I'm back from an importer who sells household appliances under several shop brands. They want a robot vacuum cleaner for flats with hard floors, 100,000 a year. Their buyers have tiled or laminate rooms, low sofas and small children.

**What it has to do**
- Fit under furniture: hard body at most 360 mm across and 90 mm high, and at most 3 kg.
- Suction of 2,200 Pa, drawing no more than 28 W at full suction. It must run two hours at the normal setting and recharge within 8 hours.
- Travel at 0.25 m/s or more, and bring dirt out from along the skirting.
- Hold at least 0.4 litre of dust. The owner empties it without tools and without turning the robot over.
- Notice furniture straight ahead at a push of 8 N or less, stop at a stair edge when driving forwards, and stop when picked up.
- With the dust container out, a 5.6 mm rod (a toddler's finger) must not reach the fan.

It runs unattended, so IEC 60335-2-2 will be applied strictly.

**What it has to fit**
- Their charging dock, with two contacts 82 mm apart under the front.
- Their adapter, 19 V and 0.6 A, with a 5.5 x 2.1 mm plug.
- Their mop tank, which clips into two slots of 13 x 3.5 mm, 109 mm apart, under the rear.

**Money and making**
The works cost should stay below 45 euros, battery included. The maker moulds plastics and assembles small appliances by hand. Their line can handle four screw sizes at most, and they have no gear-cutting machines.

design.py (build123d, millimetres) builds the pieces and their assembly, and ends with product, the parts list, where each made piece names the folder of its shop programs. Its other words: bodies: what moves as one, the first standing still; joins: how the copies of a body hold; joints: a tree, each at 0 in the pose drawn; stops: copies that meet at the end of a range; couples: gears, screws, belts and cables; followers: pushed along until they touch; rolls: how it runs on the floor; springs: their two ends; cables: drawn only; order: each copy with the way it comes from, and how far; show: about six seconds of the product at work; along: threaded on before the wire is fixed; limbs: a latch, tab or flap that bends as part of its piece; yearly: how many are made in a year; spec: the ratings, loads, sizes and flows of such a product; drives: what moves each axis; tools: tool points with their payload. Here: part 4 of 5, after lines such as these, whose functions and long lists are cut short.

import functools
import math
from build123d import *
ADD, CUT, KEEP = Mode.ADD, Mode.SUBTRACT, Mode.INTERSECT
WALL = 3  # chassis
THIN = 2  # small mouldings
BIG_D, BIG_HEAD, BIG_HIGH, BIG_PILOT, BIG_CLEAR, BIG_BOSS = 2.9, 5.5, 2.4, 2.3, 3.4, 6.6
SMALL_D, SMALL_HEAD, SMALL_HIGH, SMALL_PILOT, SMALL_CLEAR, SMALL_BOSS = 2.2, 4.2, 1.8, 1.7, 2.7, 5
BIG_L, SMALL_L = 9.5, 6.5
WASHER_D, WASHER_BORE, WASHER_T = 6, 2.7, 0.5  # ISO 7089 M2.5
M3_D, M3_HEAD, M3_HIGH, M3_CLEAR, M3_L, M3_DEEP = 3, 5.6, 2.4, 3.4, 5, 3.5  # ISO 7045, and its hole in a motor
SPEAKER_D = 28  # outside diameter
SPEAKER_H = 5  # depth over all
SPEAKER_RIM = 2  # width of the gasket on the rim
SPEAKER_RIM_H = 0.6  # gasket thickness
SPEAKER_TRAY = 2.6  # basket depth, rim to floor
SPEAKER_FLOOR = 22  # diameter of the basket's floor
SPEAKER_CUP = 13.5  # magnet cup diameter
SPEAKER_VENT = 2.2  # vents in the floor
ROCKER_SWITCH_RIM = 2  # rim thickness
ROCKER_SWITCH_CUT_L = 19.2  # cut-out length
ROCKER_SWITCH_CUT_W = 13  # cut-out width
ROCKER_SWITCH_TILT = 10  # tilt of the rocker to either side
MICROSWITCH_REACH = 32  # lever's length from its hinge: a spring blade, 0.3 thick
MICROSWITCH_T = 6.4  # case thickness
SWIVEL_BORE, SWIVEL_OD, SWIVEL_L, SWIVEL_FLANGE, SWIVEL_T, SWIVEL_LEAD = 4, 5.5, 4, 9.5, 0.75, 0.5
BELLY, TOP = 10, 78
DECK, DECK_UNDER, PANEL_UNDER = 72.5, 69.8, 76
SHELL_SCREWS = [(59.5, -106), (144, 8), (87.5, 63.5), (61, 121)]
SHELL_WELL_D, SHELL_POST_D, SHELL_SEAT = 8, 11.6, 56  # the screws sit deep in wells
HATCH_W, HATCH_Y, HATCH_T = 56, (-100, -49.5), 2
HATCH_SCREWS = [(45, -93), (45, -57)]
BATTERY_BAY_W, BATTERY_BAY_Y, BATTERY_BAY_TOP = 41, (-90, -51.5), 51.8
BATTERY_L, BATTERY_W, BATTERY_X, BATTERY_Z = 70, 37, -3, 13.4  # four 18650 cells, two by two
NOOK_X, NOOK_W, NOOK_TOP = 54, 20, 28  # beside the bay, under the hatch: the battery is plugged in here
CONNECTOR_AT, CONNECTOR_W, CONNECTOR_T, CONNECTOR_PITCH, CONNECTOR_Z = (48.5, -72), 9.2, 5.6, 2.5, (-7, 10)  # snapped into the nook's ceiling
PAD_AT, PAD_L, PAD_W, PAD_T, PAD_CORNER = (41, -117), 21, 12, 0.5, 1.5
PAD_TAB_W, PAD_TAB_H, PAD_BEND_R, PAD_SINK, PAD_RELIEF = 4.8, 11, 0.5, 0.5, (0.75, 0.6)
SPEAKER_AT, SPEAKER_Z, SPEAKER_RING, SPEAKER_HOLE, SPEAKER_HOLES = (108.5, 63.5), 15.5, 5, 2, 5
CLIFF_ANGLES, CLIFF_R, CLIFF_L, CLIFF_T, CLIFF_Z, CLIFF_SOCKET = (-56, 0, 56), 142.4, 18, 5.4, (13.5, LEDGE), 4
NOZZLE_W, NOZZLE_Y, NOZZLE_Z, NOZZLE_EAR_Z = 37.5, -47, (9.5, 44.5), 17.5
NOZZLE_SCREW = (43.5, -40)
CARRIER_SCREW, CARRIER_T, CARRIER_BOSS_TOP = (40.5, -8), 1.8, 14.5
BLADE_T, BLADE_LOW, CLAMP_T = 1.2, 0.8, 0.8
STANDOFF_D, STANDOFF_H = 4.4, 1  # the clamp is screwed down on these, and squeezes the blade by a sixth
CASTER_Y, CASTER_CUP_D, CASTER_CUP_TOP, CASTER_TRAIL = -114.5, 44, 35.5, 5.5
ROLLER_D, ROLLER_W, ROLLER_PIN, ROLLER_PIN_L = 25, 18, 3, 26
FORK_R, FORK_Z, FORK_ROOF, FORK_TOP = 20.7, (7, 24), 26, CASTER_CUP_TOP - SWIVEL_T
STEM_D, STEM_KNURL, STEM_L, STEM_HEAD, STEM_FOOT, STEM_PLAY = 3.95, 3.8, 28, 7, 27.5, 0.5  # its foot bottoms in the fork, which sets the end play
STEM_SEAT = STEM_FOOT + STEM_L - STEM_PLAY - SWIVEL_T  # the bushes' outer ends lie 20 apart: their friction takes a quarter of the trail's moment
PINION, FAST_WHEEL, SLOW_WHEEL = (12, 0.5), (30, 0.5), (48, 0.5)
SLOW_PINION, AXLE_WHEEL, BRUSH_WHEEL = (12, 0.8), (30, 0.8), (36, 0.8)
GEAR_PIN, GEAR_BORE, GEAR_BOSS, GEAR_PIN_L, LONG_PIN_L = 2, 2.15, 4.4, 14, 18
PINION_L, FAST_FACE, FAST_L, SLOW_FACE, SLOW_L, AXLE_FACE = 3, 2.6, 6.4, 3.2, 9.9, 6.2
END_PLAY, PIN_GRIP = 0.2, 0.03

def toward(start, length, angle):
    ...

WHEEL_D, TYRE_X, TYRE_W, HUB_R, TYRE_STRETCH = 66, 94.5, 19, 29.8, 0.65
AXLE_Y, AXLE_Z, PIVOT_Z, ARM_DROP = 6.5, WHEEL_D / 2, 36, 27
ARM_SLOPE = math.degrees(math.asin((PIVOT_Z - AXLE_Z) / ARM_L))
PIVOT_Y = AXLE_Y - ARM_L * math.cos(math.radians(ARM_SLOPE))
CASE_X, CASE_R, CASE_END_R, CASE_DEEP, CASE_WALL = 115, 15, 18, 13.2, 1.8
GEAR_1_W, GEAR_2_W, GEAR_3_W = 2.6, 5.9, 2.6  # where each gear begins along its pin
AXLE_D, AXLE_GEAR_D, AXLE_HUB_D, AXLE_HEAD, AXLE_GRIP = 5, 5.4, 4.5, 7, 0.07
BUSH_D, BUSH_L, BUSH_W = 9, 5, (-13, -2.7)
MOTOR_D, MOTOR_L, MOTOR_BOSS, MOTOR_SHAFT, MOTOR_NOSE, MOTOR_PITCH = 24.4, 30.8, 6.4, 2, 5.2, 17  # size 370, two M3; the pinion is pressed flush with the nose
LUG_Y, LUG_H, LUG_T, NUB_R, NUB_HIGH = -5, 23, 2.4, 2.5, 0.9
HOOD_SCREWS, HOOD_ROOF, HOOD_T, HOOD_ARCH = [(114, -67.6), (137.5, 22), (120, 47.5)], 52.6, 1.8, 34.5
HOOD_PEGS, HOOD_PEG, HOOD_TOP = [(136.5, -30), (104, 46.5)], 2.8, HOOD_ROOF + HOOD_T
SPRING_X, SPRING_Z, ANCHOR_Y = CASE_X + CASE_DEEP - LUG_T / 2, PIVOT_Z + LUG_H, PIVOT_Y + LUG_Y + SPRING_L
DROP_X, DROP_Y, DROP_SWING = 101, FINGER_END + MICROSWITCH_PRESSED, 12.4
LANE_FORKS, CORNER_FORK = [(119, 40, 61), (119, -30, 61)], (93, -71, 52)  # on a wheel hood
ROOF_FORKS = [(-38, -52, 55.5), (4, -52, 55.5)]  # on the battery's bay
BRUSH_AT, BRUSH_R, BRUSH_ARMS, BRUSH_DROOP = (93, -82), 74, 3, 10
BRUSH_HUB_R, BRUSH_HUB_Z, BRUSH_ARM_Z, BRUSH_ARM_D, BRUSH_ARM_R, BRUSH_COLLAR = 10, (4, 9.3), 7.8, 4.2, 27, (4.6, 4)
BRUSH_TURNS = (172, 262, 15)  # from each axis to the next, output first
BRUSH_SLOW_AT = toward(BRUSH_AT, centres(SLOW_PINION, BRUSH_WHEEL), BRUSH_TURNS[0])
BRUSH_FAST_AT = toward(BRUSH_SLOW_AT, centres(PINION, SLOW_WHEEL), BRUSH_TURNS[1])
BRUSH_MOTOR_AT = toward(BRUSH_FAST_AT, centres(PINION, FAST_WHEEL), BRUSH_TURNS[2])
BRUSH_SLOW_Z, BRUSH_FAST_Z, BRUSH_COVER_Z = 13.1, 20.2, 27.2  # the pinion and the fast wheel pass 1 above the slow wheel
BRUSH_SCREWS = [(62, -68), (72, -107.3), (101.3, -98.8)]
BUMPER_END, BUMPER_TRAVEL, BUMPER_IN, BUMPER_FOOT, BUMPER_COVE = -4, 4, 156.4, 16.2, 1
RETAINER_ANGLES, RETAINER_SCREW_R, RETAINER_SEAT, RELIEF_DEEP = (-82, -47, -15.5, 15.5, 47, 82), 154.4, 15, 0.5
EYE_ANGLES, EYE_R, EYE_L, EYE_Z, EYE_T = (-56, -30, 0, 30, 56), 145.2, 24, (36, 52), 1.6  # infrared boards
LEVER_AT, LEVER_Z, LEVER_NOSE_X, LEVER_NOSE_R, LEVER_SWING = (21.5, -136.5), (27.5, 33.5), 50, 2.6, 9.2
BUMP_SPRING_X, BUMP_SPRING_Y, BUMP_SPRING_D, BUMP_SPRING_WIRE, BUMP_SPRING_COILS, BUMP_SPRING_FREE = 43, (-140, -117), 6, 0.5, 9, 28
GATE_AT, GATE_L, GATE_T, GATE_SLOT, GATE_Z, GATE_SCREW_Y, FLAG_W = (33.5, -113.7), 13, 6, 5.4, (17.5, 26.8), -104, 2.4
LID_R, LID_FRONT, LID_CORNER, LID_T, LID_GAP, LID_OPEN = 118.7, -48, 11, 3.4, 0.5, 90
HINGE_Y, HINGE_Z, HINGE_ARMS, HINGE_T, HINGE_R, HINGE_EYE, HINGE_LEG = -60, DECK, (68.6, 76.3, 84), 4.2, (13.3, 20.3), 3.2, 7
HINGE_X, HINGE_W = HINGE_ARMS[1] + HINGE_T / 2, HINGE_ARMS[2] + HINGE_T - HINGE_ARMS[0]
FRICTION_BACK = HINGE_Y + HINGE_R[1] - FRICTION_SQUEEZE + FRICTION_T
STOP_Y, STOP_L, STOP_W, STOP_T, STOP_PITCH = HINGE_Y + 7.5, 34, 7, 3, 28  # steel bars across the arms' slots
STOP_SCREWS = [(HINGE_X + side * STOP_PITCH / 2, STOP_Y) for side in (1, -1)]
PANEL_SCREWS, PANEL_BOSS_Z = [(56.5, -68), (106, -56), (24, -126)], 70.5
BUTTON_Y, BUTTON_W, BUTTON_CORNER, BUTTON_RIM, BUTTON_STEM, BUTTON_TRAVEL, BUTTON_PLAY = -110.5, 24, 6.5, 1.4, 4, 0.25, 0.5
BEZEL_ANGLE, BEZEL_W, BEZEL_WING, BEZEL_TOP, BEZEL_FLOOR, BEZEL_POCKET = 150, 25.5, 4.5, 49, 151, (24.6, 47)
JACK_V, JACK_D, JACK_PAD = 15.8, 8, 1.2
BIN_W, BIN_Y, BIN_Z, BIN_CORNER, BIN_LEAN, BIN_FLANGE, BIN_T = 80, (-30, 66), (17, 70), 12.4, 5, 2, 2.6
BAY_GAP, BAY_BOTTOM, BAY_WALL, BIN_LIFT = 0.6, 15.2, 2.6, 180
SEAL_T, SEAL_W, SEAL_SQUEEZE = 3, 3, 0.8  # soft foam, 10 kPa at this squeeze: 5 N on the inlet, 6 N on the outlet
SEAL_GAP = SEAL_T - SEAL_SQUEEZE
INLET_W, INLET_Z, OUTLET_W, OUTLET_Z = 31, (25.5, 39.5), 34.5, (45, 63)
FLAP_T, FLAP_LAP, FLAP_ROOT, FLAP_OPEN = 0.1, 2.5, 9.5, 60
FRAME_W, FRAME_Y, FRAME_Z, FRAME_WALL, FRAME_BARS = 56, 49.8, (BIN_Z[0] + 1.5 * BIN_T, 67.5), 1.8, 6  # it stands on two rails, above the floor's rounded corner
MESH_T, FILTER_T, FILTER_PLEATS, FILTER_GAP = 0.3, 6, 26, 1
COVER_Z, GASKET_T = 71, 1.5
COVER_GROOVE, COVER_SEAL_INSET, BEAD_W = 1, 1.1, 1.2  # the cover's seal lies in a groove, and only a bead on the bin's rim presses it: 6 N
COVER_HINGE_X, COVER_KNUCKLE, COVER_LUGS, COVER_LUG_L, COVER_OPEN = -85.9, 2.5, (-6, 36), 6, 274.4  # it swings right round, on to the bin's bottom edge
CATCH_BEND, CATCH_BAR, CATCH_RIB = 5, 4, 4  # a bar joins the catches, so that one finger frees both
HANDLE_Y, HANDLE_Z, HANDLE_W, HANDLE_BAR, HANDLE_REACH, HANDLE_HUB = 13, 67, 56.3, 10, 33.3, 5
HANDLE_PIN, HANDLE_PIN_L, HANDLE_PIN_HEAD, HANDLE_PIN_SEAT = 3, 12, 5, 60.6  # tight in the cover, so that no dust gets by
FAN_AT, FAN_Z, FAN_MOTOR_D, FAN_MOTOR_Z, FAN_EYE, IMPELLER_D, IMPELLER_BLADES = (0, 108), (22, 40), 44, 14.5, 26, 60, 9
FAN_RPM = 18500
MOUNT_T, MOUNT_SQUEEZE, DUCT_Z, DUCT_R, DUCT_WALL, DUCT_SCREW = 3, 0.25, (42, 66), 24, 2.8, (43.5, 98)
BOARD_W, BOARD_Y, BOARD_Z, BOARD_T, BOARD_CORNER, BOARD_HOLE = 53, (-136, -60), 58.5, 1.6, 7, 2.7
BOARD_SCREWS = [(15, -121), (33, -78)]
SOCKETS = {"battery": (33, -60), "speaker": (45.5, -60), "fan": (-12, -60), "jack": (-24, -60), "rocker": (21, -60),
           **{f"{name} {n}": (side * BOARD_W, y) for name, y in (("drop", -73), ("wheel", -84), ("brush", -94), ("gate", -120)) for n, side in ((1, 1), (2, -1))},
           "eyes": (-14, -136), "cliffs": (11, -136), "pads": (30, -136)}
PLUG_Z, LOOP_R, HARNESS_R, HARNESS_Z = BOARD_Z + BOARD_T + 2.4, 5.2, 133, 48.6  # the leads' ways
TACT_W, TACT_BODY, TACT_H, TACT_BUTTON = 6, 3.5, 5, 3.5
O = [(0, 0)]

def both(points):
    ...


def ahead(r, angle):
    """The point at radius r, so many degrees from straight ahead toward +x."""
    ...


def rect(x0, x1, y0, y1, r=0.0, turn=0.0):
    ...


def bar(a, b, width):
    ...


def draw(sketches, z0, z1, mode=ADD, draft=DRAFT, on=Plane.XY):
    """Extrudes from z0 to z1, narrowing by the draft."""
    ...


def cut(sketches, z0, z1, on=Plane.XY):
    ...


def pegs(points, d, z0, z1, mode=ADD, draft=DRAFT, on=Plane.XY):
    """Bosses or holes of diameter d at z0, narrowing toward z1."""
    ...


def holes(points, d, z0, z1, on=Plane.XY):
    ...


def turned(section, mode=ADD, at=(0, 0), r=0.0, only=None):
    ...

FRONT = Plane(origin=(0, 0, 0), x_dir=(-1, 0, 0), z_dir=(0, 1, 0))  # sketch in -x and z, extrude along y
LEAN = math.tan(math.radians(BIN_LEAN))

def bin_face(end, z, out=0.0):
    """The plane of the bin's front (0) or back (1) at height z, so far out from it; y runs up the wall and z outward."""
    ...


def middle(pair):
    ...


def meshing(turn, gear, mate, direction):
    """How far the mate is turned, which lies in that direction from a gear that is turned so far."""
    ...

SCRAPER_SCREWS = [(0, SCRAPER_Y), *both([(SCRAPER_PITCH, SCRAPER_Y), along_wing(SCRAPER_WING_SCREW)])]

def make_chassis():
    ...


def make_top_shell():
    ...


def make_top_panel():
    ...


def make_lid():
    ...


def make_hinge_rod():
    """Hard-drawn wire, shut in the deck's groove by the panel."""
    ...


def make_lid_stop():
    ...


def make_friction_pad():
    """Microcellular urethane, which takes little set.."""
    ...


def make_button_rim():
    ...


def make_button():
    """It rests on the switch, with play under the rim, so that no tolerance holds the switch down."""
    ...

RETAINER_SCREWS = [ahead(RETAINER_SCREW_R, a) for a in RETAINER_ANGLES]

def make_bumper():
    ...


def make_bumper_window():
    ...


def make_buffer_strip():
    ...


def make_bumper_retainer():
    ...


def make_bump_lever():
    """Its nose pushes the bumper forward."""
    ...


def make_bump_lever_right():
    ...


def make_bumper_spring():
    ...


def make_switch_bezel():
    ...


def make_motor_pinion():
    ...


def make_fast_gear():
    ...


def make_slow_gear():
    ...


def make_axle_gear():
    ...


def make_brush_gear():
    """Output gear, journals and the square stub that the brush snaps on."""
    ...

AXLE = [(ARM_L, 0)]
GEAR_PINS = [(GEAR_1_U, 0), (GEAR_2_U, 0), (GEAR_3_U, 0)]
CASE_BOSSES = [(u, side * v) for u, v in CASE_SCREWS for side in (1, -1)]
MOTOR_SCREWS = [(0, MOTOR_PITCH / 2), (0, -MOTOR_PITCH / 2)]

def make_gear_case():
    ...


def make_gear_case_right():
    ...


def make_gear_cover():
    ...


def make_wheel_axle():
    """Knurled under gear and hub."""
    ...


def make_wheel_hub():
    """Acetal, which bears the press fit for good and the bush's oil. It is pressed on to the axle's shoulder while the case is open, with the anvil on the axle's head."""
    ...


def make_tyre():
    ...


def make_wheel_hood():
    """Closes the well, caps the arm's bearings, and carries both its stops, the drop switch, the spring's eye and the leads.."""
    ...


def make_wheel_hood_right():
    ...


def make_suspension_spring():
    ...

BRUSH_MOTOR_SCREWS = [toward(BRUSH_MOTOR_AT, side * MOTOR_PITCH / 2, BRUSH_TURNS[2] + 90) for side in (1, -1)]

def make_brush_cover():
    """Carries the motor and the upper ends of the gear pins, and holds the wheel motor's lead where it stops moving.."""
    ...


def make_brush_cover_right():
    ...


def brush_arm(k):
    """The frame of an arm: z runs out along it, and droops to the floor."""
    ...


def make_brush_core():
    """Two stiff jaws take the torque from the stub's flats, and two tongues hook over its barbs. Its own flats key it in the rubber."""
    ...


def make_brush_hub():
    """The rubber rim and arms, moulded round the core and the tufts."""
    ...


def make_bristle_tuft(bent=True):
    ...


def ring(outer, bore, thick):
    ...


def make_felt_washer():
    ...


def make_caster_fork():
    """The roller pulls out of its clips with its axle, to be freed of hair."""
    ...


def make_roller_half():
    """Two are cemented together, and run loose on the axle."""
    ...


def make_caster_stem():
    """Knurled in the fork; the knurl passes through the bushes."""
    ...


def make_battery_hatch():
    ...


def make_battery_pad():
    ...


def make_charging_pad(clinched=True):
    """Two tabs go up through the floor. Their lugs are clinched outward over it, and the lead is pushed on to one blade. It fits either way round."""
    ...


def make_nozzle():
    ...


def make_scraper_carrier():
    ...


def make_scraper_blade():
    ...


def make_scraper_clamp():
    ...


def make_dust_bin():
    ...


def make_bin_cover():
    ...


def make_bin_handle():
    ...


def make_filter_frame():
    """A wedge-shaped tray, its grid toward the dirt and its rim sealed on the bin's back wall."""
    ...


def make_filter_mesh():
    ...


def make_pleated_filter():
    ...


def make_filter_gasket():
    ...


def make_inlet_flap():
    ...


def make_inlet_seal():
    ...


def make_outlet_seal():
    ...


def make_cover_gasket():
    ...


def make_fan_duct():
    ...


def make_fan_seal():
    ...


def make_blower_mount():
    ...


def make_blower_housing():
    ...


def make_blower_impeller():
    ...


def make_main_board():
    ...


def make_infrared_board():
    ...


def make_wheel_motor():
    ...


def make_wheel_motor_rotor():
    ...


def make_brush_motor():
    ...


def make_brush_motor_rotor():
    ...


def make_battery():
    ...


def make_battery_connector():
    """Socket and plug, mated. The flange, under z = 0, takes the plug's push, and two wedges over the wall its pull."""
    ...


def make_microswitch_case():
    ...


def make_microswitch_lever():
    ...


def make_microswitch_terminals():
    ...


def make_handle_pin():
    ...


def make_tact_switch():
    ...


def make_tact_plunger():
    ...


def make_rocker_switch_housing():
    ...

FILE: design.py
def make_rocker_switch_rocker():
    r, slope = ROCKER_SWITCH_CUT_L / 2 - 1.3, math.tan(math.radians(ROCKER_SWITCH_TILT))
    top = ROCKER_SWITCH_RIM / 2 + 0.3  # height of the V's bottom above the pivot
    with BuildPart() as level:
        with BuildSketch(Plane.XZ):
            Circle(r)
            Polygon((0, top), (r, top + r * slope), (r, -2), (-r, -2), (-r, top + r * slope), align=None, mode=Mode.INTERSECT)
        extrude(amount=ROCKER_SWITCH_CUT_W / 2 - 1, both=True)
        with Locations(Location((0, 0, 0), (90, 0, 0))):
            Cylinder(0.6, ROCKER_SWITCH_CUT_W - 0.9)
        with BuildSketch(Plane(Location((0.55 * r, 0, top + 0.55 * r * slope), (0, -ROCKER_SWITCH_TILT, 0)))):
            Rectangle(r * 0.4, 0.6)  # I: on
        extrude(amount=-0.2, mode=Mode.SUBTRACT)
        with BuildSketch(Plane(Location((-0.55 * r, 0, top + 0.55 * r * slope), (0, ROCKER_SWITCH_TILT, 0)))):
            Circle(r * 0.2)  # O: off
            Circle(r * 0.2 - 0.5, mode=Mode.SUBTRACT)
        extrude(amount=-0.2, mode=Mode.SUBTRACT)
    with BuildPart() as rocker:
        with Locations(Location((0, 0, ROCKER_SWITCH_RIM / 2), (0, -ROCKER_SWITCH_TILT, 0))):
            add(level.part)
    return rocker.part


def make_jack():
    with BuildPart() as p:
        turned([(0, -13), (3.25, -13), (3.25, -8), (JACK_D / 2, -8), (JACK_D / 2, 0), (5, 0), (5, 1.6), (4.6, 2), (2.9, 2), (2.9, -7.5), (1, -7.5), (1, 0), (0, 0.6)])
    return p.part


def make_jack_nut():
    with BuildPart() as p:
        with BuildSketch():
            RegularPolygon(6.5, 6, major_radius=False, rotation=30)
            Circle(JACK_D / 2, mode=CUT)
        extrude(amount=4)
    return p.part


def make_speaker_basket():
    a, b, g = SPEAKER_D / 2 - SPEAKER_RIM - 0.8, SPEAKER_FLOOR / 2, -SPEAKER_RIM_H
    with BuildPart() as basket:
        with BuildSketch(Plane.XZ):  # 0.5 mm sheet, pressed to a tray with a flat rim
            with BuildLine():
                Polyline((0, -SPEAKER_TRAY), (b, -SPEAKER_TRAY), (a, g), (SPEAKER_D / 2, g), (SPEAKER_D / 2, g - 0.5), (a + 0.5, g - 0.5), (b + 0.4, -SPEAKER_TRAY - 0.5), (0, -SPEAKER_TRAY - 0.5), close=True)
            make_face()
        revolve(axis=Axis.Z)
        with PolarLocations((SPEAKER_CUP + SPEAKER_FLOOR) / 4, 6):
            Cylinder(SPEAKER_VENT / 2, 100, mode=Mode.SUBTRACT)
        with Locations((0, 0, -SPEAKER_H)):
            Cylinder(SPEAKER_CUP / 2, SPEAKER_H - SPEAKER_TRAY, align=(Align.CENTER, Align.CENTER, Align.MIN))  # the magnet in its cup
        fillet(basket.edges().group_by(Axis.Z)[0], 0.5)
    return basket.part


def make_speaker_cone():
    a, g, c = SPEAKER_D / 2 - SPEAKER_RIM, -SPEAKER_RIM_H, SPEAKER_CUP * 0.36
    roll, low = 0.07 * SPEAKER_D, -SPEAKER_TRAY + 0.6
    with BuildPart() as cone:
        with BuildSketch(Plane.XZ):  # rim, roll, cone and dome: one curve drawn twice, 0.25 mm apart
            with BuildLine():
                for up in (0, 0.25):
                    Line((a - 0.02, g + up), (a - 0.8, g + up))
                    ThreePointArc((a - 0.8, g + up), (a - 0.8 - roll / 2, g + up + 0.1 * roll), (a - 0.8 - roll, g + up))
                    Line((a - 0.8 - roll, g + up), (c, low + up))
                    ThreePointArc((c, low + up), (c / 2, low + up + 0.19 * c), (0, low + up + 0.25 * c))
                Line((a - 0.02, g), (a - 0.02, g + 0.25))
                Line((0, low + 0.25 * c), (0, low + 0.25 * c + 0.25))
            make_face()
        revolve(axis=Axis.Z)
    return cone.part


def make_speaker_gasket():
    with BuildPart() as gasket:
        Cylinder(SPEAKER_D / 2, SPEAKER_RIM_H, align=(Align.CENTER, Align.CENTER, Align.MAX))
        Cylinder(SPEAKER_D / 2 - SPEAKER_RIM, SPEAKER_RIM_H, align=(Align.CENTER, Align.CENTER, Align.MAX), mode=Mode.SUBTRACT)
    return gasket.part


def make_speaker_terminals():
    wide = (SPEAKER_FLOOR - SPEAKER_CUP) / 2 - 0.6
    with BuildPart() as terminals:
        with Locations((0, -(SPEAKER_FLOOR + SPEAKER_CUP) / 4, -SPEAKER_TRAY - 0.5)):
            Box(SPEAKER_CUP * 0.38, wide, 0.6, align=(Align.CENTER, Align.CENTER, Align.MAX))
        with Locations((-SPEAKER_CUP * 0.1, -(SPEAKER_FLOOR + SPEAKER_CUP) / 4, -SPEAKER_TRAY - 1.1), (SPEAKER_CUP * 0.1, -(SPEAKER_FLOOR + SPEAKER_CUP) / 4, -SPEAKER_TRAY - 1.1)):
            Cylinder(min(wide, SPEAKER_CUP * 0.2) * 0.4, 0.2, align=(Align.CENTER, Align.CENTER, Align.MAX))  # solder
    return terminals.part


def make_cliff_sensor():
    with BuildPart() as p:
        draw(rect(-CLIFF_L / 2, CLIFF_L / 2, -CLIFF_T / 2, CLIFF_T / 2), 0, CLIFF_Z[1] - CLIFF_Z[0], draft=0)
        pegs(both([(4.5, 0)]), 3.2, 0, -1, draft=20)  # emitter and receiver
        draw(rect(-3.4, 3.4, -0.8, 2.4), CLIFF_Z[1] - CLIFF_Z[0], CLIFF_Z[1] - CLIFF_Z[0] + CLIFF_SOCKET, draft=0)  # socket
    return p.part


def make_light_gate():
    high, ear = GATE_Z[1] - GATE_Z[0], GATE_SCREW_Y - GATE_AT[1]
    with BuildPart() as p:
        draw(rect(-GATE_T / 2, GATE_T / 2, -GATE_L / 2, GATE_L / 2), 0, high, draft=0)
        draw(bar((0, 0), (0, ear), GATE_T - 0.4), 0, THIN, draft=0)
        cut(rect(-GATE_T, GATE_T, -GATE_SLOT / 2, GATE_SLOT / 2), 3, high)
        holes([(0, ear)], SMALL_CLEAR, 0, THIN)
    return p.part


def pan_screw(d, head, high, length, point):
    with BuildPart() as p:
        turned([(0, -length), (d * (0.1 if point else 0.4), -length), (d / 2, -length + d * (0.8 if point else 0.12)), (d / 2, 0), (head / 2, 0), (head / 2, 0.55 * high), (0.33 * head, high), (0, high)])
        cut([rect(-0.27 * head, 0.27 * head, -0.06 * head, 0.06 * head, turn=a) for a in (0, 90)], 0.4 * high, high)
    return p.part


def make_big_screw():
    return pan_screw(BIG_D, BIG_HEAD, BIG_HIGH, BIG_L, True)


def make_small_screw():
    return pan_screw(SMALL_D, SMALL_HEAD, SMALL_HIGH, SMALL_L, True)


def make_machine_screw():
    return pan_screw(M3_D, M3_HEAD, M3_HIGH, M3_L, False)


def make_washer():
    return ring(WASHER_D, WASHER_BORE, WASHER_T)


def make_bush():
    with BuildPart() as p:
        add(ring(BUSH_D, AXLE_D, BUSH_L))
        chamfer(p.edges().filter_by(GeomType.CIRCLE), 0.25)
    return p.part


def make_swivel_bush():
    """Its flange seats on z = 0."""
    bore, r, tip = SWIVEL_BORE / 2, SWIVEL_OD / 2, SWIVEL_T - SWIVEL_L
    with BuildPart() as p:
        turned([(bore, tip), (r - 0.3, tip), (r, tip + SWIVEL_LEAD), (r, 0), (SWIVEL_FLANGE / 2, 0), (SWIVEL_FLANGE / 2, SWIVEL_T), (bore + 0.2, SWIVEL_T), (bore, SWIVEL_T - 0.2)])
    return p.part


def make_pin(d=GEAR_PIN, length=GEAR_PIN_L):
    with BuildPart() as p:
        pegs(O, d, 0, length, draft=0)
        chamfer(p.edges().filter_by(GeomType.CIRCLE), d / 10)
    return p.part


# ---- Places. Side 1 is the robot's left (+x), side 2 its right

SIDES = (1, -1)
FLIP = Rot(180, 0, 0)
BRUSH_POSE = 19  # the left brush's first arm, from +x


def arm_place(side):
    slope = math.radians(ARM_SLOPE)
    return Plane(origin=(side * CASE_X, PIVOT_Y, PIVOT_Z), x_dir=(0, math.cos(slope), -math.sin(slope)), z_dir=(side, 0, 0)).location


def in_arms(points, w, turn=0.0):
    return [arm_place(side) * Pos(*at, w) * Rot(0, 0, turn) for side in SIDES for at in points]


def on_both(points, z, turn=0.0):
    """Upright on the left, and in the mirrored place on the right."""
    return [Pos(side * x, y, z) * Rot(0, 0, turn if side > 0 else 180 - turn) for side in SIDES for x, y in points]


def from_below(points, z):
    return [Pos(*at, z) * FLIP for at in points]


def along(origin, z_dir, x_dir=(1, 0, 0)):
    return Plane(origin=origin, x_dir=x_dir, z_dir=z_dir).location


# Each gear is turned into mesh with the one before
WHEEL_TURN_1 = meshing(0, PINION, FAST_WHEEL, 0)
WHEEL_TURN_2 = meshing(WHEEL_TURN_1, PINION, FAST_WHEEL, 0)
WHEEL_TURN_3 = meshing(WHEEL_TURN_2, PINION, SLOW_WHEEL, 0)
WHEEL_TURN_4 = meshing(WHEEL_TURN_3, SLOW_PINION, AXLE_WHEEL, 0)
BRUSH_TURN_1 = meshing(BRUSH_POSE, BRUSH_WHEEL, SLOW_PINION, BRUSH_TURNS[0])
BRUSH_TURN_2 = meshing(BRUSH_TURN_1, SLOW_WHEEL, PINION, BRUSH_TURNS[1])
BRUSH_TURN_3 = meshing(BRUSH_TURN_2, FAST_WHEEL, PINION, BRUSH_TURNS[2])
BRUSH_MOTOR_Z = BRUSH_COVER_Z + THIN
BEZEL = along((0, 0, 0), (*toward((0, 0), 1, BEZEL_ANGLE), 0), (*toward((0, 0), 1, BEZEL_ANGLE + 90), 0))
ROCKER_PLACE = BEZEL * Pos(0, middle(BEZEL_POCKET), BEZEL_FLOOR) * Rot(0, 0, 90)
SPEAKER_PLACE = Pos(*SPEAKER_AT, SPEAKER_Z) * Rot(0, 180, 0)
DROP_PLACES = [along((side * DROP_X, DROP_Y, HOOD_TOP + MICROSWITCH_T * (side > 0)), (0, 0, -side), (side, 0, 0)) for side in SIDES]
CONNECTOR_PLACE = Pos(*CONNECTOR_AT, NOOK_TOP)
JACK_PLACE = BEZEL * Pos(JACK_V, middle(BEZEL_POCKET), BEZEL_FLOOR + JACK_PAD)
ROLLER_AT = (0, CASTER_Y + CASTER_TRAIL, ROLLER_D / 2)
FLAP_PLACE = bin_face(0, middle(INLET_Z), -BIN_T - FLAP_T).location
FILTER_PLACE = Pos(0, FRAME_Y, 0) * FRONT.location
GASKET_PLACE = bin_face(1, middle(FRAME_Z) - (BIN_T + FILTER_GAP) * LEAN, -BIN_T - FILTER_GAP).location
SCRAPER_Z = BELLY - CARRIER_T - STANDOFF_H - CLAMP_T
BOARD_TOP = BOARD_Z + BOARD_T

if __name__ == "__main__":
    big, small, machine_screw, washer, bush = make_big_screw(), make_small_screw(), make_machine_screw(), make_washer(), make_bush()
    pin, long_pin, handle_pin, swivel_bush = make_pin(), make_pin(GEAR_PIN, LONG_PIN_L), make_handle_pin(), make_swivel_bush()
    pinion, fast, slow, axle_gear, brush_gear = make_motor_pinion(), make_fast_gear(), make_slow_gear(), make_axle_gear(), make_brush_gear()
    gear_cover, axle, hub, tyre, spring = make_gear_cover(), make_wheel_axle(), make_wheel_hub(), make_tyre(), make_suspension_spring()
    wheel_motor, wheel_rotor, brush_motor, brush_rotor = make_wheel_motor(), make_wheel_motor_rotor(), make_brush_motor(), make_brush_motor_rotor()
    drop_switch, drop_lever, drop_terminals = make_microswitch_case(), make_microswitch_lever(), make_microswitch_terminals()
    gate, cliff, eye = make_light_gate(), make_cliff_sensor(), make_infrared_board()
    brush_core, brush_hub, tuft, felt, roller_half = make_brush_core(), make_brush_hub(), make_bristle_tuft(), make_felt_washer(), make_roller_half()
    pad, battery_pad, bumper_spring, lid_stop, friction_pad = make_charging_pad(), make_battery_pad(), make_bumper_spring(), make_lid_stop(), make_friction_pad()
    brush_motor_places = [place * FLIP for place in on_both([BRUSH_MOTOR_AT], BRUSH_MOTOR_Z, BRUSH_TURNS[2])]
    assembly = Compound(children=[
        Pos() * make_chassis(),  # Chassis-1
        Pos() * make_top_shell(),  # Top shell-1
        Pos() * make_top_panel(),  # Top panel-1
        *[place * big for place in from_below(both(SHELL_SCREWS), SHELL_SEAT - WALL)],  # Shell screw
        *[place * small for place in from_below(both(PANEL_SCREWS), PANEL_BOSS_Z - THIN)],  # Panel screw
        Pos() * make_lid(),  # Lid-1
        Pos(0, HINGE_Y, HINGE_Z) * make_hinge_rod(),  # Hinge rod-1
        *[along((side * HINGE_X, FRICTION_BACK, DECK), (0, -1, 0)) * friction_pad for side in SIDES],  # Friction pad
        *[Pos(side * HINGE_X, STOP_Y, DECK) * lid_stop for side in SIDES],  # Lid stop
        *[place * machine_screw for place in from_below(both(STOP_SCREWS), DECK + STOP_T - M3_L)],  # Lid stop screw
        Pos(0, BUTTON_Y) * make_button_rim(),  # Button rim-1
        Pos(0, BUTTON_Y) * make_button(),  # Button-1
        Pos() * make_bumper(),  # Bumper-1
        Pos() * make_bumper_window(),  # Bumper window-1
        Pos() * make_buffer_strip(),  # Buffer strip-1
        Pos() * make_bumper_retainer(),  # Bumper retainer-1
        *[place * small for place in from_below(RETAINER_SCREWS, RETAINER_SEAT)],  # Retainer screw
        Pos(*LEVER_AT, middle(LEVER_Z)) * make_bump_lever(),  # Left bump lever-1
        Pos(-LEVER_AT[0], LEVER_AT[1], middle(LEVER_Z)) * make_bump_lever_right(),  # Right bump lever-1
        *[place * washer for place in on_both([LEVER_AT], LEVER_Z[1] + END_PLAY)],  # Lever washer
        *[place * small for place in on_both([LEVER_AT], LEVER_Z[1] + END_PLAY + WASHER_T)],  # Lever screw
        *[along((side * BUMP_SPRING_X, BUMP_SPRING_Y[0], middle(LEVER_Z)), (0, 1, 0)) * bumper_spring for side in SIDES],  # Bumper spring
        *[Pos(*at, GATE_Z[0]) * gate for at in both([GATE_AT])],  # Light gate
        *[place * small for place in on_both([(GATE_AT[0], GATE_SCREW_Y)], GATE_Z[0] + THIN)],  # Gate screw
        arm_place(1) * make_gear_case(),  # Left gear case-1
        arm_place(-1) * make_gear_case_right(),  # Right gear case-1
        *[place * gear_cover for place in in_arms(O, 0)],  # Gear cover
        *[place * small for place in in_arms(CASE_BOSSES, CASE_DEEP + CASE_WALL - 0.8)],  # Gear cover screw
        *[place * wheel_motor for place in in_arms(O, 0)],  # Wheel motor
        *[place * wheel_rotor for place in in_arms(O, 0)],  # Wheel motor rotor
        *[place * machine_screw for place in in_arms(MOTOR_SCREWS, THIN)],  # Motor screw
        *[place * pinion for place in in_arms(O, MOTOR_NOSE - PINION_L)],  # Motor pinion
        *[place * pin for place in in_arms(GEAR_PINS, 0)],  # Gear pin
        *[place * fast for place in in_arms(GEAR_PINS[:1], GEAR_1_W, WHEEL_TURN_1)],  # Fast gear
        *[place * fast for place in in_arms(GEAR_PINS[1:2], GEAR_2_W, WHEEL_TURN_2)],  # Fast gear
        *[place * slow for place in in_arms(GEAR_PINS[2:], GEAR_3_W, WHEEL_TURN_3)],  # Slow gear
        *[place * axle_gear for place in in_arms(AXLE, GEAR_3_W, WHEEL_TURN_4)],  # Axle gear
        *[place * axle for place in in_arms(AXLE, 0)],  # Wheel axle
        *[place * bush for w in BUSH_W for place in in_arms(AXLE, w)],  # Axle bush
        *[place * hub for place in in_arms(AXLE, TYRE_X - CASE_X)],  # Wheel hub
        *[along((side * TYRE_X, AXLE_Y, AXLE_Z), (side, 0, 0), (0, 0, -1)) * tyre for side in SIDES],  # Tyre
        Pos() * make_wheel_hood(),  # Left wheel hood-1
        Pos() * make_wheel_hood_right(),  # Right wheel hood-1
        *[place * big for place in on_both(HOOD_SCREWS, PIVOT_Z + WALL)],  # Hood screw
        *[along((side * SPRING_X, PIVOT_Y + LUG_Y, SPRING_Z), (0, 1, 0)) * spring for side in SIDES],  # Suspension spring
        *[place * drop_switch for place in DROP_PLACES],  # Drop switch
        *[place * drop_lever for place in DROP_PLACES],  # Drop switch lever
        *[place * drop_terminals for place in DROP_PLACES],  # Drop switch terminals
        Pos() * make_brush_cover(),  # Left brush cover-1
        Pos() * make_brush_cover_right(),  # Right brush cover-1
        *[place * small for place in on_both(BRUSH_SCREWS, BRUSH_MOTOR_Z)],  # Brush cover screw
        *[place * brush_motor for place in brush_motor_places],  # Brush motor
        *[place * brush_rotor for place in brush_motor_places],  # Brush motor rotor
        *[place * machine_screw for place in from_below(both(BRUSH_MOTOR_SCREWS), BRUSH_COVER_Z)],  # Motor screw
        *[place * pinion for place in on_both([BRUSH_MOTOR_AT], BRUSH_MOTOR_Z - MOTOR_NOSE, BRUSH_TURN_3)],  # Motor pinion
        *[place * pin for place in on_both([BRUSH_FAST_AT], BRUSH_COVER_Z + 1 - GEAR_PIN_L)],  # Gear pin
        *[place * long_pin for place in on_both([BRUSH_SLOW_AT], BRUSH_COVER_Z + 1 - LONG_PIN_L)],  # Long gear pin
        *[place * FLIP * fast for place in on_both([BRUSH_FAST_AT], BRUSH_FAST_Z + FAST_L, BRUSH_TURN_2)],  # Fast gear
        *[place * slow for place in on_both([BRUSH_SLOW_AT], BRUSH_SLOW_Z, BRUSH_TURN_1)],  # Slow gear
        *[place * brush_gear for place in on_both([BRUSH_AT], 0, BRUSH_POSE)],  # Brush gear
        *[place * felt for place in on_both([BRUSH_AT], BRUSH_HUB_Z[1])],  # Felt washer
        *[place * brush_core for place in on_both([BRUSH_AT], 0, BRUSH_POSE)],  # Side brush core
        *[place * brush_hub for place in on_both([BRUSH_AT], 0, BRUSH_POSE)],  # Side brush hub
        *[place * brush_arm(k).location * tuft for place in on_both([BRUSH_AT], 0, BRUSH_POSE) for k in range(BRUSH_ARMS)],  # Bristle tuft
        Pos(0, CASTER_Y) * make_caster_fork(),  # Caster fork-1
        Pos(0, CASTER_Y, STEM_FOOT + STEM_L) * make_caster_stem(),  # Caster stem-1
        *[place * swivel_bush for place in (Pos(0, CASTER_Y, CASTER_CUP_TOP) * FLIP, Pos(0, CASTER_Y, STEM_SEAT))],  # Caster bush
        *[along(ROLLER_AT, (side, 0, 0), (0, 1, 0)) * roller_half for side in SIDES],  # Caster roller half
        along(ROLLER_AT, (1, 0, 0), (0, 1, 0)) * Pos(0, 0, -ROLLER_PIN_L / 2) * make_pin(ROLLER_PIN, ROLLER_PIN_L),  # Caster axle-1
        Pos(BATTERY_X, middle(BATTERY_BAY_Y), BATTERY_Z) * make_battery(),  # Battery 14.8 V 2.6 Ah-1
        CONNECTOR_PLACE * make_battery_connector(),  # Battery connector-1
        *[Pos(BATTERY_X, middle(BATTERY_BAY_Y), z) * battery_pad for z in (BELLY + HATCH_T, BATTERY_BAY_TOP - THIN)],  # Battery pad
        Pos() * make_battery_hatch(),  # Battery hatch-1
        *[place * small for place in from_below(both(HATCH_SCREWS), BELLY + 0.8)],  # Hatch screw
        *[Pos(*at, BELLY + PAD_SINK - PAD_T) * pad for at in both([PAD_AT])],  # Charging pad
        Pos() * make_nozzle(),  # Nozzle-1
        *[place * small for place in on_both([NOZZLE_SCREW], NOZZLE_EAR_Z + THIN)],  # Nozzle screw
        bin_face(0, middle(INLET_Z), SEAL_GAP - SEAL_T).location * make_inlet_seal(),  # Inlet seal-1
        Pos() * make_scraper_carrier(),  # Scraper carrier-1
        Pos() * make_scraper_blade(),  # Scraper blade-1
        Pos(0, 0, SCRAPER_Z) * make_scraper_clamp(),  # Scraper clamp-1
        *[place * small for place in from_below(SCRAPER_SCREWS, SCRAPER_Z)],  # Scraper screw
        *[place * small for place in from_below(both([CARRIER_SCREW]), BELLY - CARRIER_T)],  # Carrier screw
        Pos() * make_dust_bin(),  # Dust bin-1
        FLAP_PLACE * make_inlet_flap(),  # Inlet flap-1
        FILTER_PLACE * make_filter_frame(),  # Filter frame-1
        FILTER_PLACE * Pos(0, 0, 1.5) * make_filter_mesh(),  # Filter mesh-1
        FILTER_PLACE * Pos(0, 0, 1.5 + MESH_T) * make_pleated_filter(),  # HEPA filter-1
        GASKET_PLACE * make_filter_gasket(),  # Filter gasket-1
        Pos() * make_bin_cover(),  # Bin cover-1
        Pos(0, 0, COVER_Z + COVER_GROOVE - SEAL_T) * make_cover_gasket(),  # Cover gasket-1

        *[along((COVER_HINGE_X, y, COVER_Z), (0, 1, 0)) * pin for y in (COVER_LUGS[0], COVER_LUGS[1] + COVER_LUG_L - GEAR_PIN_L)],  # Cover pin
        Pos() * make_bin_handle(),  # Bin handle-1
        *[along((side * HANDLE_PIN_SEAT, HANDLE_Y, HANDLE_Z), (side, 0, 0), (0, 1, 0)) * handle_pin for side in SIDES],  # Handle pin
        bin_face(1, middle(OUTLET_Z), SEAL_GAP - SEAL_T).location * make_outlet_seal(),  # Outlet seal-1
        Pos() * make_fan_duct(),  # Fan duct-1
        *[place * big for place in on_both([DUCT_SCREW], DUCT_Z[0] + WALL)],  # Duct screw
        Pos(*FAN_AT, DUCT_Z[0] - SEAL_T) * make_fan_seal(),  # Fan seal-1
        Pos(*FAN_AT) * make_blower_mount(),  # Blower mount-1
        Pos(*FAN_AT) * make_blower_housing(),  # Blower-1
        Pos(*FAN_AT) * make_blower_impeller(),  # Blower impeller-1
        Pos(0, 0, BOARD_Z) * make_main_board(),  # Main board-1
        *[place * small for place in on_both(BOARD_SCREWS, BOARD_TOP)],  # Board screw
        Pos(0, BUTTON_Y, BOARD_TOP) * make_tact_switch(),  # Tact switch-1
        Pos(0, BUTTON_Y, BOARD_TOP) * make_tact_plunger(),  # Tact switch plunger-1
        *[Rot(0, 0, a) * along((0, EYE_T - EYE_R, EYE_Z[0]), (0, -1, 0)) * eye for a in EYE_ANGLES],  # Infrared board
        *[Rot(0, 0, a) * Pos(0, -CLIFF_R, CLIFF_Z[0]) * cliff for a in CLIFF_ANGLES],  # Cliff sensor
        SPEAKER_PLACE * make_speaker_basket(),  # Speaker-1
        SPEAKER_PLACE * make_speaker_cone(),  # Speaker cone-1
        SPEAKER_PLACE * make_speaker_gasket(),  # Speaker gasket-1
        SPEAKER_PLACE * make_speaker_terminals(),  # Speaker terminals-1
        BEZEL * make_switch_bezel(),  # Switch bezel-1
        ROCKER_PLACE * make_rocker_switch_housing(),  # Rocker switch-1
        ROCKER_PLACE * make_rocker_switch_rocker(),  # Rocker-1
        JACK_PLACE * make_jack(),  # Charging jack-1
        JACK_PLACE * Pos(0, 0, -JACK_PAD - THIN - 4) * make_jack_nut(),  # Jack nut-1
    ])


# ---- The product

UP, DOWN, AHEAD, ASTERN, X, Y, Z = [0, 0, 1], [0, 0, -1], [0, -1, 0], [0, 1, 0], [1, 0, 0], [0, 1, 0], [0, 0, 1]
HANDS = [(1, 1, "left"), (2, -1, "right")]  # copy number, side, name
BATTERY = "Battery 14.8 V 2.6 Ah"
BLACK, GLOSS, ORANGE, CLEAR = "#1d1e20 plastic", "#26232b glossy plastic", "#f0501e plastic", "clear"


def made(name, material, finish, **more):
    return {name: {"folder": name.lower().replace(" ", "_"), "material": material, "finish": finish, **more}}


def bought(name, what, material, finish, grams, **more):
    return {name: {"bought": what, "material": material, "finish": finish, "grams": grams, **more}}


def standard(what, *names):
    return {name: {"bought": what} for name in names}


def copies(name, *numbers):
    return [f"{name}-{n}" for n in numbers]


def all_of(name, count):
    return copies(name, *range(1, count + 1))


def share(name, n, count, skip=0):
    """Side n's copies of a piece that each side has so many of."""
    return copies(name, *range(skip + (n - 1) * count + 1, skip + n * count + 1))


def put(names, way=None, travel=40, **more):
    return {"put": [names] if isinstance(names, str) else names, **({"from": list(way), "travel": travel} if way else {}), **more}


def group(name, steps, way, travel=80):
    return [{"group": name, "steps": steps}, put("@" + name, way, travel)]


def joint(name, kind, on, at, axis, span=None, **more):
    return {"name": name, "type": kind, "on": on, "moves": name, "at": list(at), "axis": list(axis), **({"range": span} if span else {}), **more}


def mesh(follows, drive, driven_gear, driving_gear, pair):
    return {"follows": follows, "drive": drive, "ratio": -driving_gear[0] / driven_gear[0], "between": pair}


def lead(d, colour, *points):
    """A lead through points on the frame; one given as (body, point) lies on that body."""
    on = [p if isinstance(p[0], str) else ("frame", p) for p in points]
    at = [Vector(*p) for _, p in on]
    steps = [b - a for a, b in zip(at, at[1:])]
    ways = [(a / a.length ** 2 + b / b.length ** 2).normalized() for a, b in zip(steps[:1] + steps, steps + steps[-1:])]
    return {"d": d, "finish": colour + " plastic", "through": [[body, list(p), list(way)] for (body, p), way in zip(on, ways)]}


def plug(name, beside=0.0, from_below=False):
    """The end of a lead's way, into its socket on the main board; one from under the board loops round the edge."""
    x, y = SOCKETS[name]
    out = (0, 1) if y == BOARD_Y[1] else (0, -1) if y == BOARD_Y[0] else (math.copysign(1, x), 0)
    way = [(-3, -2 * LOOP_R), *[(1 + LOOP_R * math.sin(a), -LOOP_R - LOOP_R * math.cos(a)) for a in (math.pi * k / 4 for k in range(4))]] * from_below + [(1, 0), (-2, 0)]
    return [(x + out[0] * d + abs(out[1]) * beside, y + out[1] * d + abs(out[0]) * beside, PLUG_Z + dz) for d, dz in way]


def over_hood(side, beside, up):
    """Through a wheel hood's forks, so far beside and above their floors: forward over the hood, in ahead of the lid's arms, and back beside the main board.
    It stays 30 from the bin's bay and 15 from the motor's magnet."""
    (x, rear, z), (_, front, _), (corner, y, low) = *LANE_FORKS, CORNER_FORK
    way = [(x + beside, v, z) for v in (rear + 4, rear - 4, front + 4, front - 4, y + 23)]
    way += [(*toward((x - 18, y + 18), 18 + beside, -a), h) for a, h in ((20, z - 1.2), (55, z - 5.5), (90, low + 0.4))]
    way += [(u, y - beside, low) for u in (corner + 2, corner - 4)] + [(*toward((71, y + 11), 11 + beside, -a), low) for a in (90, 135, 180)]
    return [(side * u, v, h + up) for u, v, h in way]


def along_roof(beside, up):
    """From the right hood round the board's corner, and through the first fork on the battery's bay."""
    x, y, z = ROOF_FORKS[0]
    bend = [(*toward((x - 14, y - 8), 8 - beside, a), z - dz + up) for a, dz in ((160, 3.2), (125, 2.2), (90, 1.2))]
    return bend + [(x + dx, y - beside, z + up) for dx in (-5, -2, 2)]


def round_front(start, end, z):
    """Along the front, behind the infrared boards: over the brush motor, and under the light gate's lead."""
    count = math.ceil(abs(end - start) / 9)
    return [(*ahead(HARNESS_R, a), z + 4.5 * (abs(a) > 30)) for a in (start + (end - start) * k / count for k in range(count + 1))]


def on(place, x, y, z):
    return tuple((place * Pos(x, y, z)).position)


MOTOR_THREADS = [{"male": False, "d": M3_D, "pitch": 0.5, "from": [x, y, 0], "to": [x, y, -M3_DEEP]} for x, y in MOTOR_SCREWS]
STOP_THREADS = [{"male": False, "d": M3_D, "pitch": 0.5, "from": [x, y, 0], "to": [x, y, STOP_T]} for x, y in both([(STOP_PITCH / 2, 0)])]
WHEEL_MOTOR = "brushed DC motor 370, 12 V 5 W, 5000 rpm, with knurled shaft, Hall encoder and suppression capacitors"
BRUSH_MOTOR = "brushed DC motor 500, 12 V 2 W, 4500 rpm, with knurled shaft and suppression capacitors"
BLOWER = f"brushless blower motor with impeller and volute, 14.4 V 18 W, {FAN_RPM} rpm, 2200 Pa, ball bearings, with driver, PWM input and Hall encoder speed signal"
SPEAKER = "small loudspeaker 28 x 5, 8 ohm, 0.5 W"
DROP_SWITCH = f"subminiature microswitch with long spring lever {MICROSWITCH_REACH} mm, 20 x 10, 5 A, solder, with lead and plug"
TACT_SWITCH = "tactile switch 6 x 6 x 5, surface mount, 1.6 N"
ROCKER_SWITCH = "rectangular rocker switch 21 x 15, cut-out 19.2 x 13, 1-pole, 6 A"

pieces = {
    **made("Chassis", "ABS V0", BLACK), **made("Top shell", "ABS", BLACK), **made("Top panel", "ABS", GLOSS), **made("Lid", "PC", GLOSS),
    **made("Lid stop", "mild steel S235", "blackened steel", threads=STOP_THREADS), **made("Friction pad", "foam", "black foam"),
    **made("Hinge rod", "stainless spring steel 301", "stainless steel"), **made("Button", "PC", "#1d1e20 translucent plastic"), **made("Button rim", "ABS", "chrome"),
    **made("Bumper", "ABS", BLACK), **made("Bumper window", "PC", "#1a1514 glossy plastic"), **made("Buffer strip", "TPE", "black rubber"), **made("Bumper retainer", "ABS", BLACK),
    **made("Left bump lever", "acetal (POM)", "black plastic"), **made("Right bump lever", "acetal (POM)", "black plastic"), **made("Bumper spring", "stainless steel 304", "stainless steel"),
    **made("Left gear case", "ABS", BLACK), **made("Right gear case", "ABS", BLACK), **made("Gear cover", "ABS", BLACK),
    **made("Motor pinion", "acetal (POM)", "white plastic"), **made("Fast gear", "acetal (POM)", "white plastic"), **made("Slow gear", "acetal (POM)", "white plastic"),
    **made("Axle gear", "acetal (POM)", "white plastic"), **made("Brush gear", "acetal (POM)", "white plastic"),
    **made("Wheel axle", "cold-heading steel C10C", "zinc steel"), **made("Wheel hub", "acetal (POM)", BLACK), **made("Tyre", "TPE", "#8595a0 rubber"),
    **made("Left wheel hood", "ABS", BLACK), **made("Right wheel hood", "ABS", BLACK), **made("Suspension spring", "stainless steel 304", "stainless steel"),
    **made("Left brush cover", "PA6 V0", BLACK), **made("Right brush cover", "PA6 V0", BLACK), **made("Side brush core", "PP", BLACK), **made("Side brush hub", "TPE", "black rubber"),
    **made("Felt washer", "felt", "dark grey felt"),
    **made("Caster fork", "acetal (POM)", "black plastic"), **made("Caster stem", "cold-heading steel C10C", "zinc steel"), **made("Caster roller half", "ABS", "black glossy plastic"),
    **made("Battery hatch", "ABS V0", BLACK), **made("Battery pad", "foam", "black foam"), **made("Charging pad", "brass C260", "nickel", set=True),
    **made("Nozzle", "ABS", ORANGE), **made("Scraper carrier", "ABS", BLACK), **made("Scraper blade", "TPE", "dark grey rubber"), **made("Scraper clamp", "stainless steel 304", "stainless steel"),
    **made("Dust bin", "ABS", CLEAR), **made("Bin cover", "ABS", CLEAR), **made("Bin handle", "ABS", ORANGE), **made("Filter frame", "ABS", "grey plastic"),
    # The seals and the cover's gasket are soft semi-closed EPDM foam, 10 kPa at a quarter's squeeze
    **made("Inlet flap", "PET", "clear", flexible=True), **made("Inlet seal", "foam", "black foam"), **made("Outlet seal", "foam", "black foam"),
    **made("Cover gasket", "foam", "grey foam"), **made("Filter gasket", "foam", "grey foam"), **made("Fan seal", "foam", "black foam"), **made("Fan duct", "ABS", BLACK), **made("Blower mount", "TPE", "grey rubber"),
    **made("Switch bezel", "ABS", BLACK), **made("Main board", "FR4", "green"), **made("Infrared board", "FR4", "green"),
    **bought("Wheel motor", WHEEL_MOTOR, "steel", "zinc steel", 42, threads=MOTOR_THREADS), **bought("Wheel motor rotor", WHEEL_MOTOR, "steel", "steel", 18),
    **bought("Brush motor", BRUSH_MOTOR, "steel", "zinc steel", 32, threads=MOTOR_THREADS), **bought("Brush motor rotor", BRUSH_MOTOR, "steel", "steel", 14),
    **bought("Blower", BLOWER, "pbt", "black plastic", 95), **bought("Blower impeller", BLOWER, "pbt", "grey plastic", 35),
    **bought(BATTERY, "lithium-ion battery pack 4 x 18650, 14.8 V 2.6 Ah, with protection board, thermistor and plug", "lithium-ion cells", "blue plastic", 205),
    **bought("Drop switch", DROP_SWITCH, "pbt", "black plastic", 1.3), **bought("Drop switch lever", DROP_SWITCH, "stainless steel 301", "stainless steel", 0.3),
    **bought("Drop switch terminals", DROP_SWITCH, "brass", "silver-plated", 0.28),
    **bought("Tact switch", TACT_SWITCH, "pa6", "black plastic", 0.25), **bought("Tact switch plunger", TACT_SWITCH, "pom", "grey plastic", 0.03),
    **bought("Rocker switch", ROCKER_SWITCH, "pa66", "black plastic", 2.8), **bought("Rocker", ROCKER_SWITCH, "pa66", "dark grey plastic", 0.9),
    **bought("Light gate", f"slotted optical switch, {GATE_SLOT} mm gap, 3.3 V, with screw ear", "pc", "black plastic", 1),
    **bought("Cliff sensor", "infrared reflective sensor, potted, 18 x 5.4 x 11, 3.3 V, with 4-pin socket", "pc", "black glossy plastic", 2),
    **bought("Speaker", SPEAKER, "zinc steel", "zinc steel", 5.2), **bought("Speaker cone", SPEAKER, "paper or polyester film", "black", 0.16, flexible=True),
    **bought("Speaker gasket", SPEAKER, "grey board", "grey", 0.08), **bought("Speaker terminals", SPEAKER, "epoxy board with solder pads", "green", 0.03),
    **bought("Bristle tuft", "tuft of nylon bristles 0.15 mm, 62 long", "nylon", "dark grey plastic", 0.3, flexible=True),
    **bought("Filter mesh", "nylon filter mesh 100 um, cut to size", "nylon", "white plastic", 0.6, flexible=True),
    **bought("HEPA filter", "pleated HEPA filter element 108 x 43 x 6", "paper", "white paper", 8),
    **bought("Battery connector", "wire-to-wire connector, panel lock, 3 poles at 2.5 mm, 3 A, keyed", "pa66", "white plastic", 1),  # socket and the battery's plug as one piece
    **bought("Handle pin", f"headed hinge pin {HANDLE_PIN} x {HANDLE_PIN_L}, knurled under the head", "stainless steel", "stainless steel", 0.8),
    **bought("Caster bush", f"flanged plain bush {SWIVEL_BORE} x {SWIVEL_OD} x {SWIVEL_L}, flange {SWIVEL_FLANGE}, plastic", "filled pa6 with solid lubricant", "dark grey plastic", 0.1),
    **bought("Cover pin", f"knurled hinge pin {GEAR_PIN} x {GEAR_PIN_L}", "stainless steel", "stainless steel", 0.35),
    **bought("Axle bush", "sintered bronze bush 5 x 9 x 5", "sintered bronze", "bronze", 1.5),
    "Charging jack": {"bought": "JACK 5.5x2.1", "finish": "black plastic"},
    **standard("ISO4035 M8x1", "Jack nut"), **standard("ISO7089 M2.5", "Lever washer"), **standard(f"ISO2338 {ROLLER_PIN}x{ROLLER_PIN_L}", "Caster axle"),
    **standard(f"ISO7045 M{M3_D}x{M3_L}", "Motor screw", "Lid stop screw"),  # ordered with a nylon locking patch, since liquid thread lock cracks ABS
    **standard(f"ISO2338 {GEAR_PIN}x{GEAR_PIN_L}", "Gear pin"), **standard(f"ISO2338 {GEAR_PIN}x{LONG_PIN_L}", "Long gear pin"),
    **standard(f"TAPPING {BIG_D}x{BIG_L}", "Shell screw", "Hood screw", "Duct screw"),
    **standard(f"TAPPING {SMALL_D}x{SMALL_L}", *[name + " screw" for name in ("Panel", "Retainer", "Lever", "Gate", "Gear cover", "Brush cover", "Hatch", "Nozzle", "Scraper", "Carrier", "Board")]),
}

bodies = {
    "frame": ["Chassis-1"],
    "bumper": ["Bumper-1", "Bumper window-1", "Buffer strip-1", "Bumper retainer-1", *all_of("Retainer screw", 6)],
    "lid": ["Lid-1"], "button": ["Button-1"], "tact": ["Tact switch plunger-1"], "rocker": ["Rocker-1"], "fan": ["Blower impeller-1"],
    "caster": ["Caster fork-1", "Caster stem-1", "Caster axle-1"], "roller": all_of("Caster roller half", 2),
    "bin": ["Dust bin-1", "Inlet flap-1", "Filter frame-1", "Filter mesh-1", "HEPA filter-1", "Filter gasket-1", *all_of("Cover pin", 2)],
    "bin cover": ["Bin cover-1", "Cover gasket-1", *all_of("Handle pin", 2)], "handle": ["Bin handle-1"],
}
# Glue is double-sided tape under panel, window and strip, an adhesive backing on foam, felt and flap, solvent cement on the roller, and hot melt on the rest
joins = [
    ["Top panel-1", "Top shell-1", "glue"], ["Bumper window-1", "Bumper-1", "glue"], ["Buffer strip-1", "Bumper-1", "glue"],
    ["Caster stem-1", "Caster fork-1", "press"], ["Caster axle-1", "Caster fork-1", "snap"], [*all_of("Caster roller half", 2), "glue"],
    *[[bush, "Chassis-1", "press"] for bush in all_of("Caster bush", 2)],
    ["Battery pad-1", "Battery hatch-1", "glue"], ["Battery pad-2", "Chassis-1", "glue"], ["Speaker gasket-1", "Chassis-1", "glue"], ["Battery connector-1", "Chassis-1", "snap"],
    *[[sensor, "Chassis-1", "glue"] for sensor in all_of("Cliff sensor", 3)],
    ["Inlet seal-1", "Nozzle-1", "glue"], ["Outlet seal-1", "Fan duct-1", "glue"], ["Fan seal-1", "Fan duct-1", "glue"], ["Cover gasket-1", "Bin cover-1", "glue"],
    ["Inlet flap-1", "Dust bin-1", "glue"], ["Filter mesh-1", "Filter frame-1", "glue"], ["HEPA filter-1", "Filter frame-1", "glue"], ["Filter gasket-1", "Filter frame-1", "glue"],
    ["Blower mount-1", "Chassis-1", "press"], ["Blower-1", "Blower mount-1", "press"],
    ["Tact switch-1", "Main board-1", "solder"], ["Rocker switch-1", "Switch bezel-1", "snap"],
]
joints = [
    joint("bumper", "slide", "frame", (0, -BUMPER_IN, middle(LEVER_Z)), Y, [0, BUMPER_TRAVEL]),  # hit on one side, it swings about the far guide pin instead
    joint("lid", "hinge", "frame", (0, HINGE_Y, HINGE_Z), X, [0, LID_OPEN], holds_by=["Friction pad-1", "Lid-1"]),
    joint("button", "slide", "frame", (0, BUTTON_Y, TOP), DOWN, [-BUTTON_PLAY, BUTTON_TRAVEL]),
    joint("tact", "slide", "frame", (0, BUTTON_Y, BOARD_TOP + TACT_H), DOWN, [0, BUTTON_TRAVEL]),
    joint("rocker", "hinge", "frame", (ROCKER_PLACE * Pos(0, 0, 1)).position, Plane(BEZEL).x_dir * -1, [0, 2 * ROCKER_SWITCH_TILT], holds_by=["Rocker-1", "Rocker switch-1"]),
    joint("fan", "hinge", "frame", (*FAN_AT, FAN_Z[0]), Z),
    joint("caster", "hinge", "frame", (0, CASTER_Y, FORK_TOP), Z),
    joint("roller", "hinge", "caster", ROLLER_AT, X),
    joint("bin", "slide", "frame", (0, middle(BIN_Y), BIN_Z[0]), Z, [0, BIN_LIFT], comes_out=True, holds_by="hand", after={"lid": LID_OPEN}),
    joint("bin cover", "hinge", "bin", (COVER_HINGE_X, middle(BIN_Y), COVER_Z), AHEAD, [0, COVER_OPEN], holds_by="hand", after={"lid": LID_OPEN, "bin": BIN_LIFT, "catch": CATCH_BEND}),
    joint("handle", "hinge", "bin cover", (0, HANDLE_Y, HANDLE_Z), X, [0, 90], holds_by="hand", after={"lid": LID_OPEN}),
]
couples, drives = [], []
stops = [{"joint": "bumper", "at": 0, "between": ["Bumper retainer-1", "Chassis-1"]}, {"joint": "bumper", "at": BUMPER_TRAVEL, "between": ["Bumper-1", "Chassis-1"]},
         {"joint": "lid", "at": 0, "between": ["Lid-1", "Top shell-1"]}, *[{"joint": "lid", "at": LID_OPEN, "between": ["Lid-1", stop]} for stop in all_of("Lid stop", 2)],
         {"joint": "handle", "at": 90, "between": ["Bin handle-1", "Bin cover-1"]}, {"joint": "bin cover", "at": COVER_OPEN, "between": ["Bin cover-1", "Dust bin-1"]}]
followers, springs = [{"joint": "tact", "between": ["Tact switch plunger-1", "Button-1"], "toward": -1}], []
wheel_steps, brush_steps, lever_steps, last_steps = [], [], [], []
WHEEL_RATIO = (FAST_WHEEL[0] / PINION[0]) ** 2 * SLOW_WHEEL[0] / PINION[0] * AXLE_WHEEL[0] / SLOW_PINION[0]  # 62.5: 80 rpm, 0.28 m/s
BRUSH_RATIO = FAST_WHEEL[0] / PINION[0] * SLOW_WHEEL[0] / PINION[0] * BRUSH_WHEEL[0] / SLOW_PINION[0]  # 30: 150 rpm
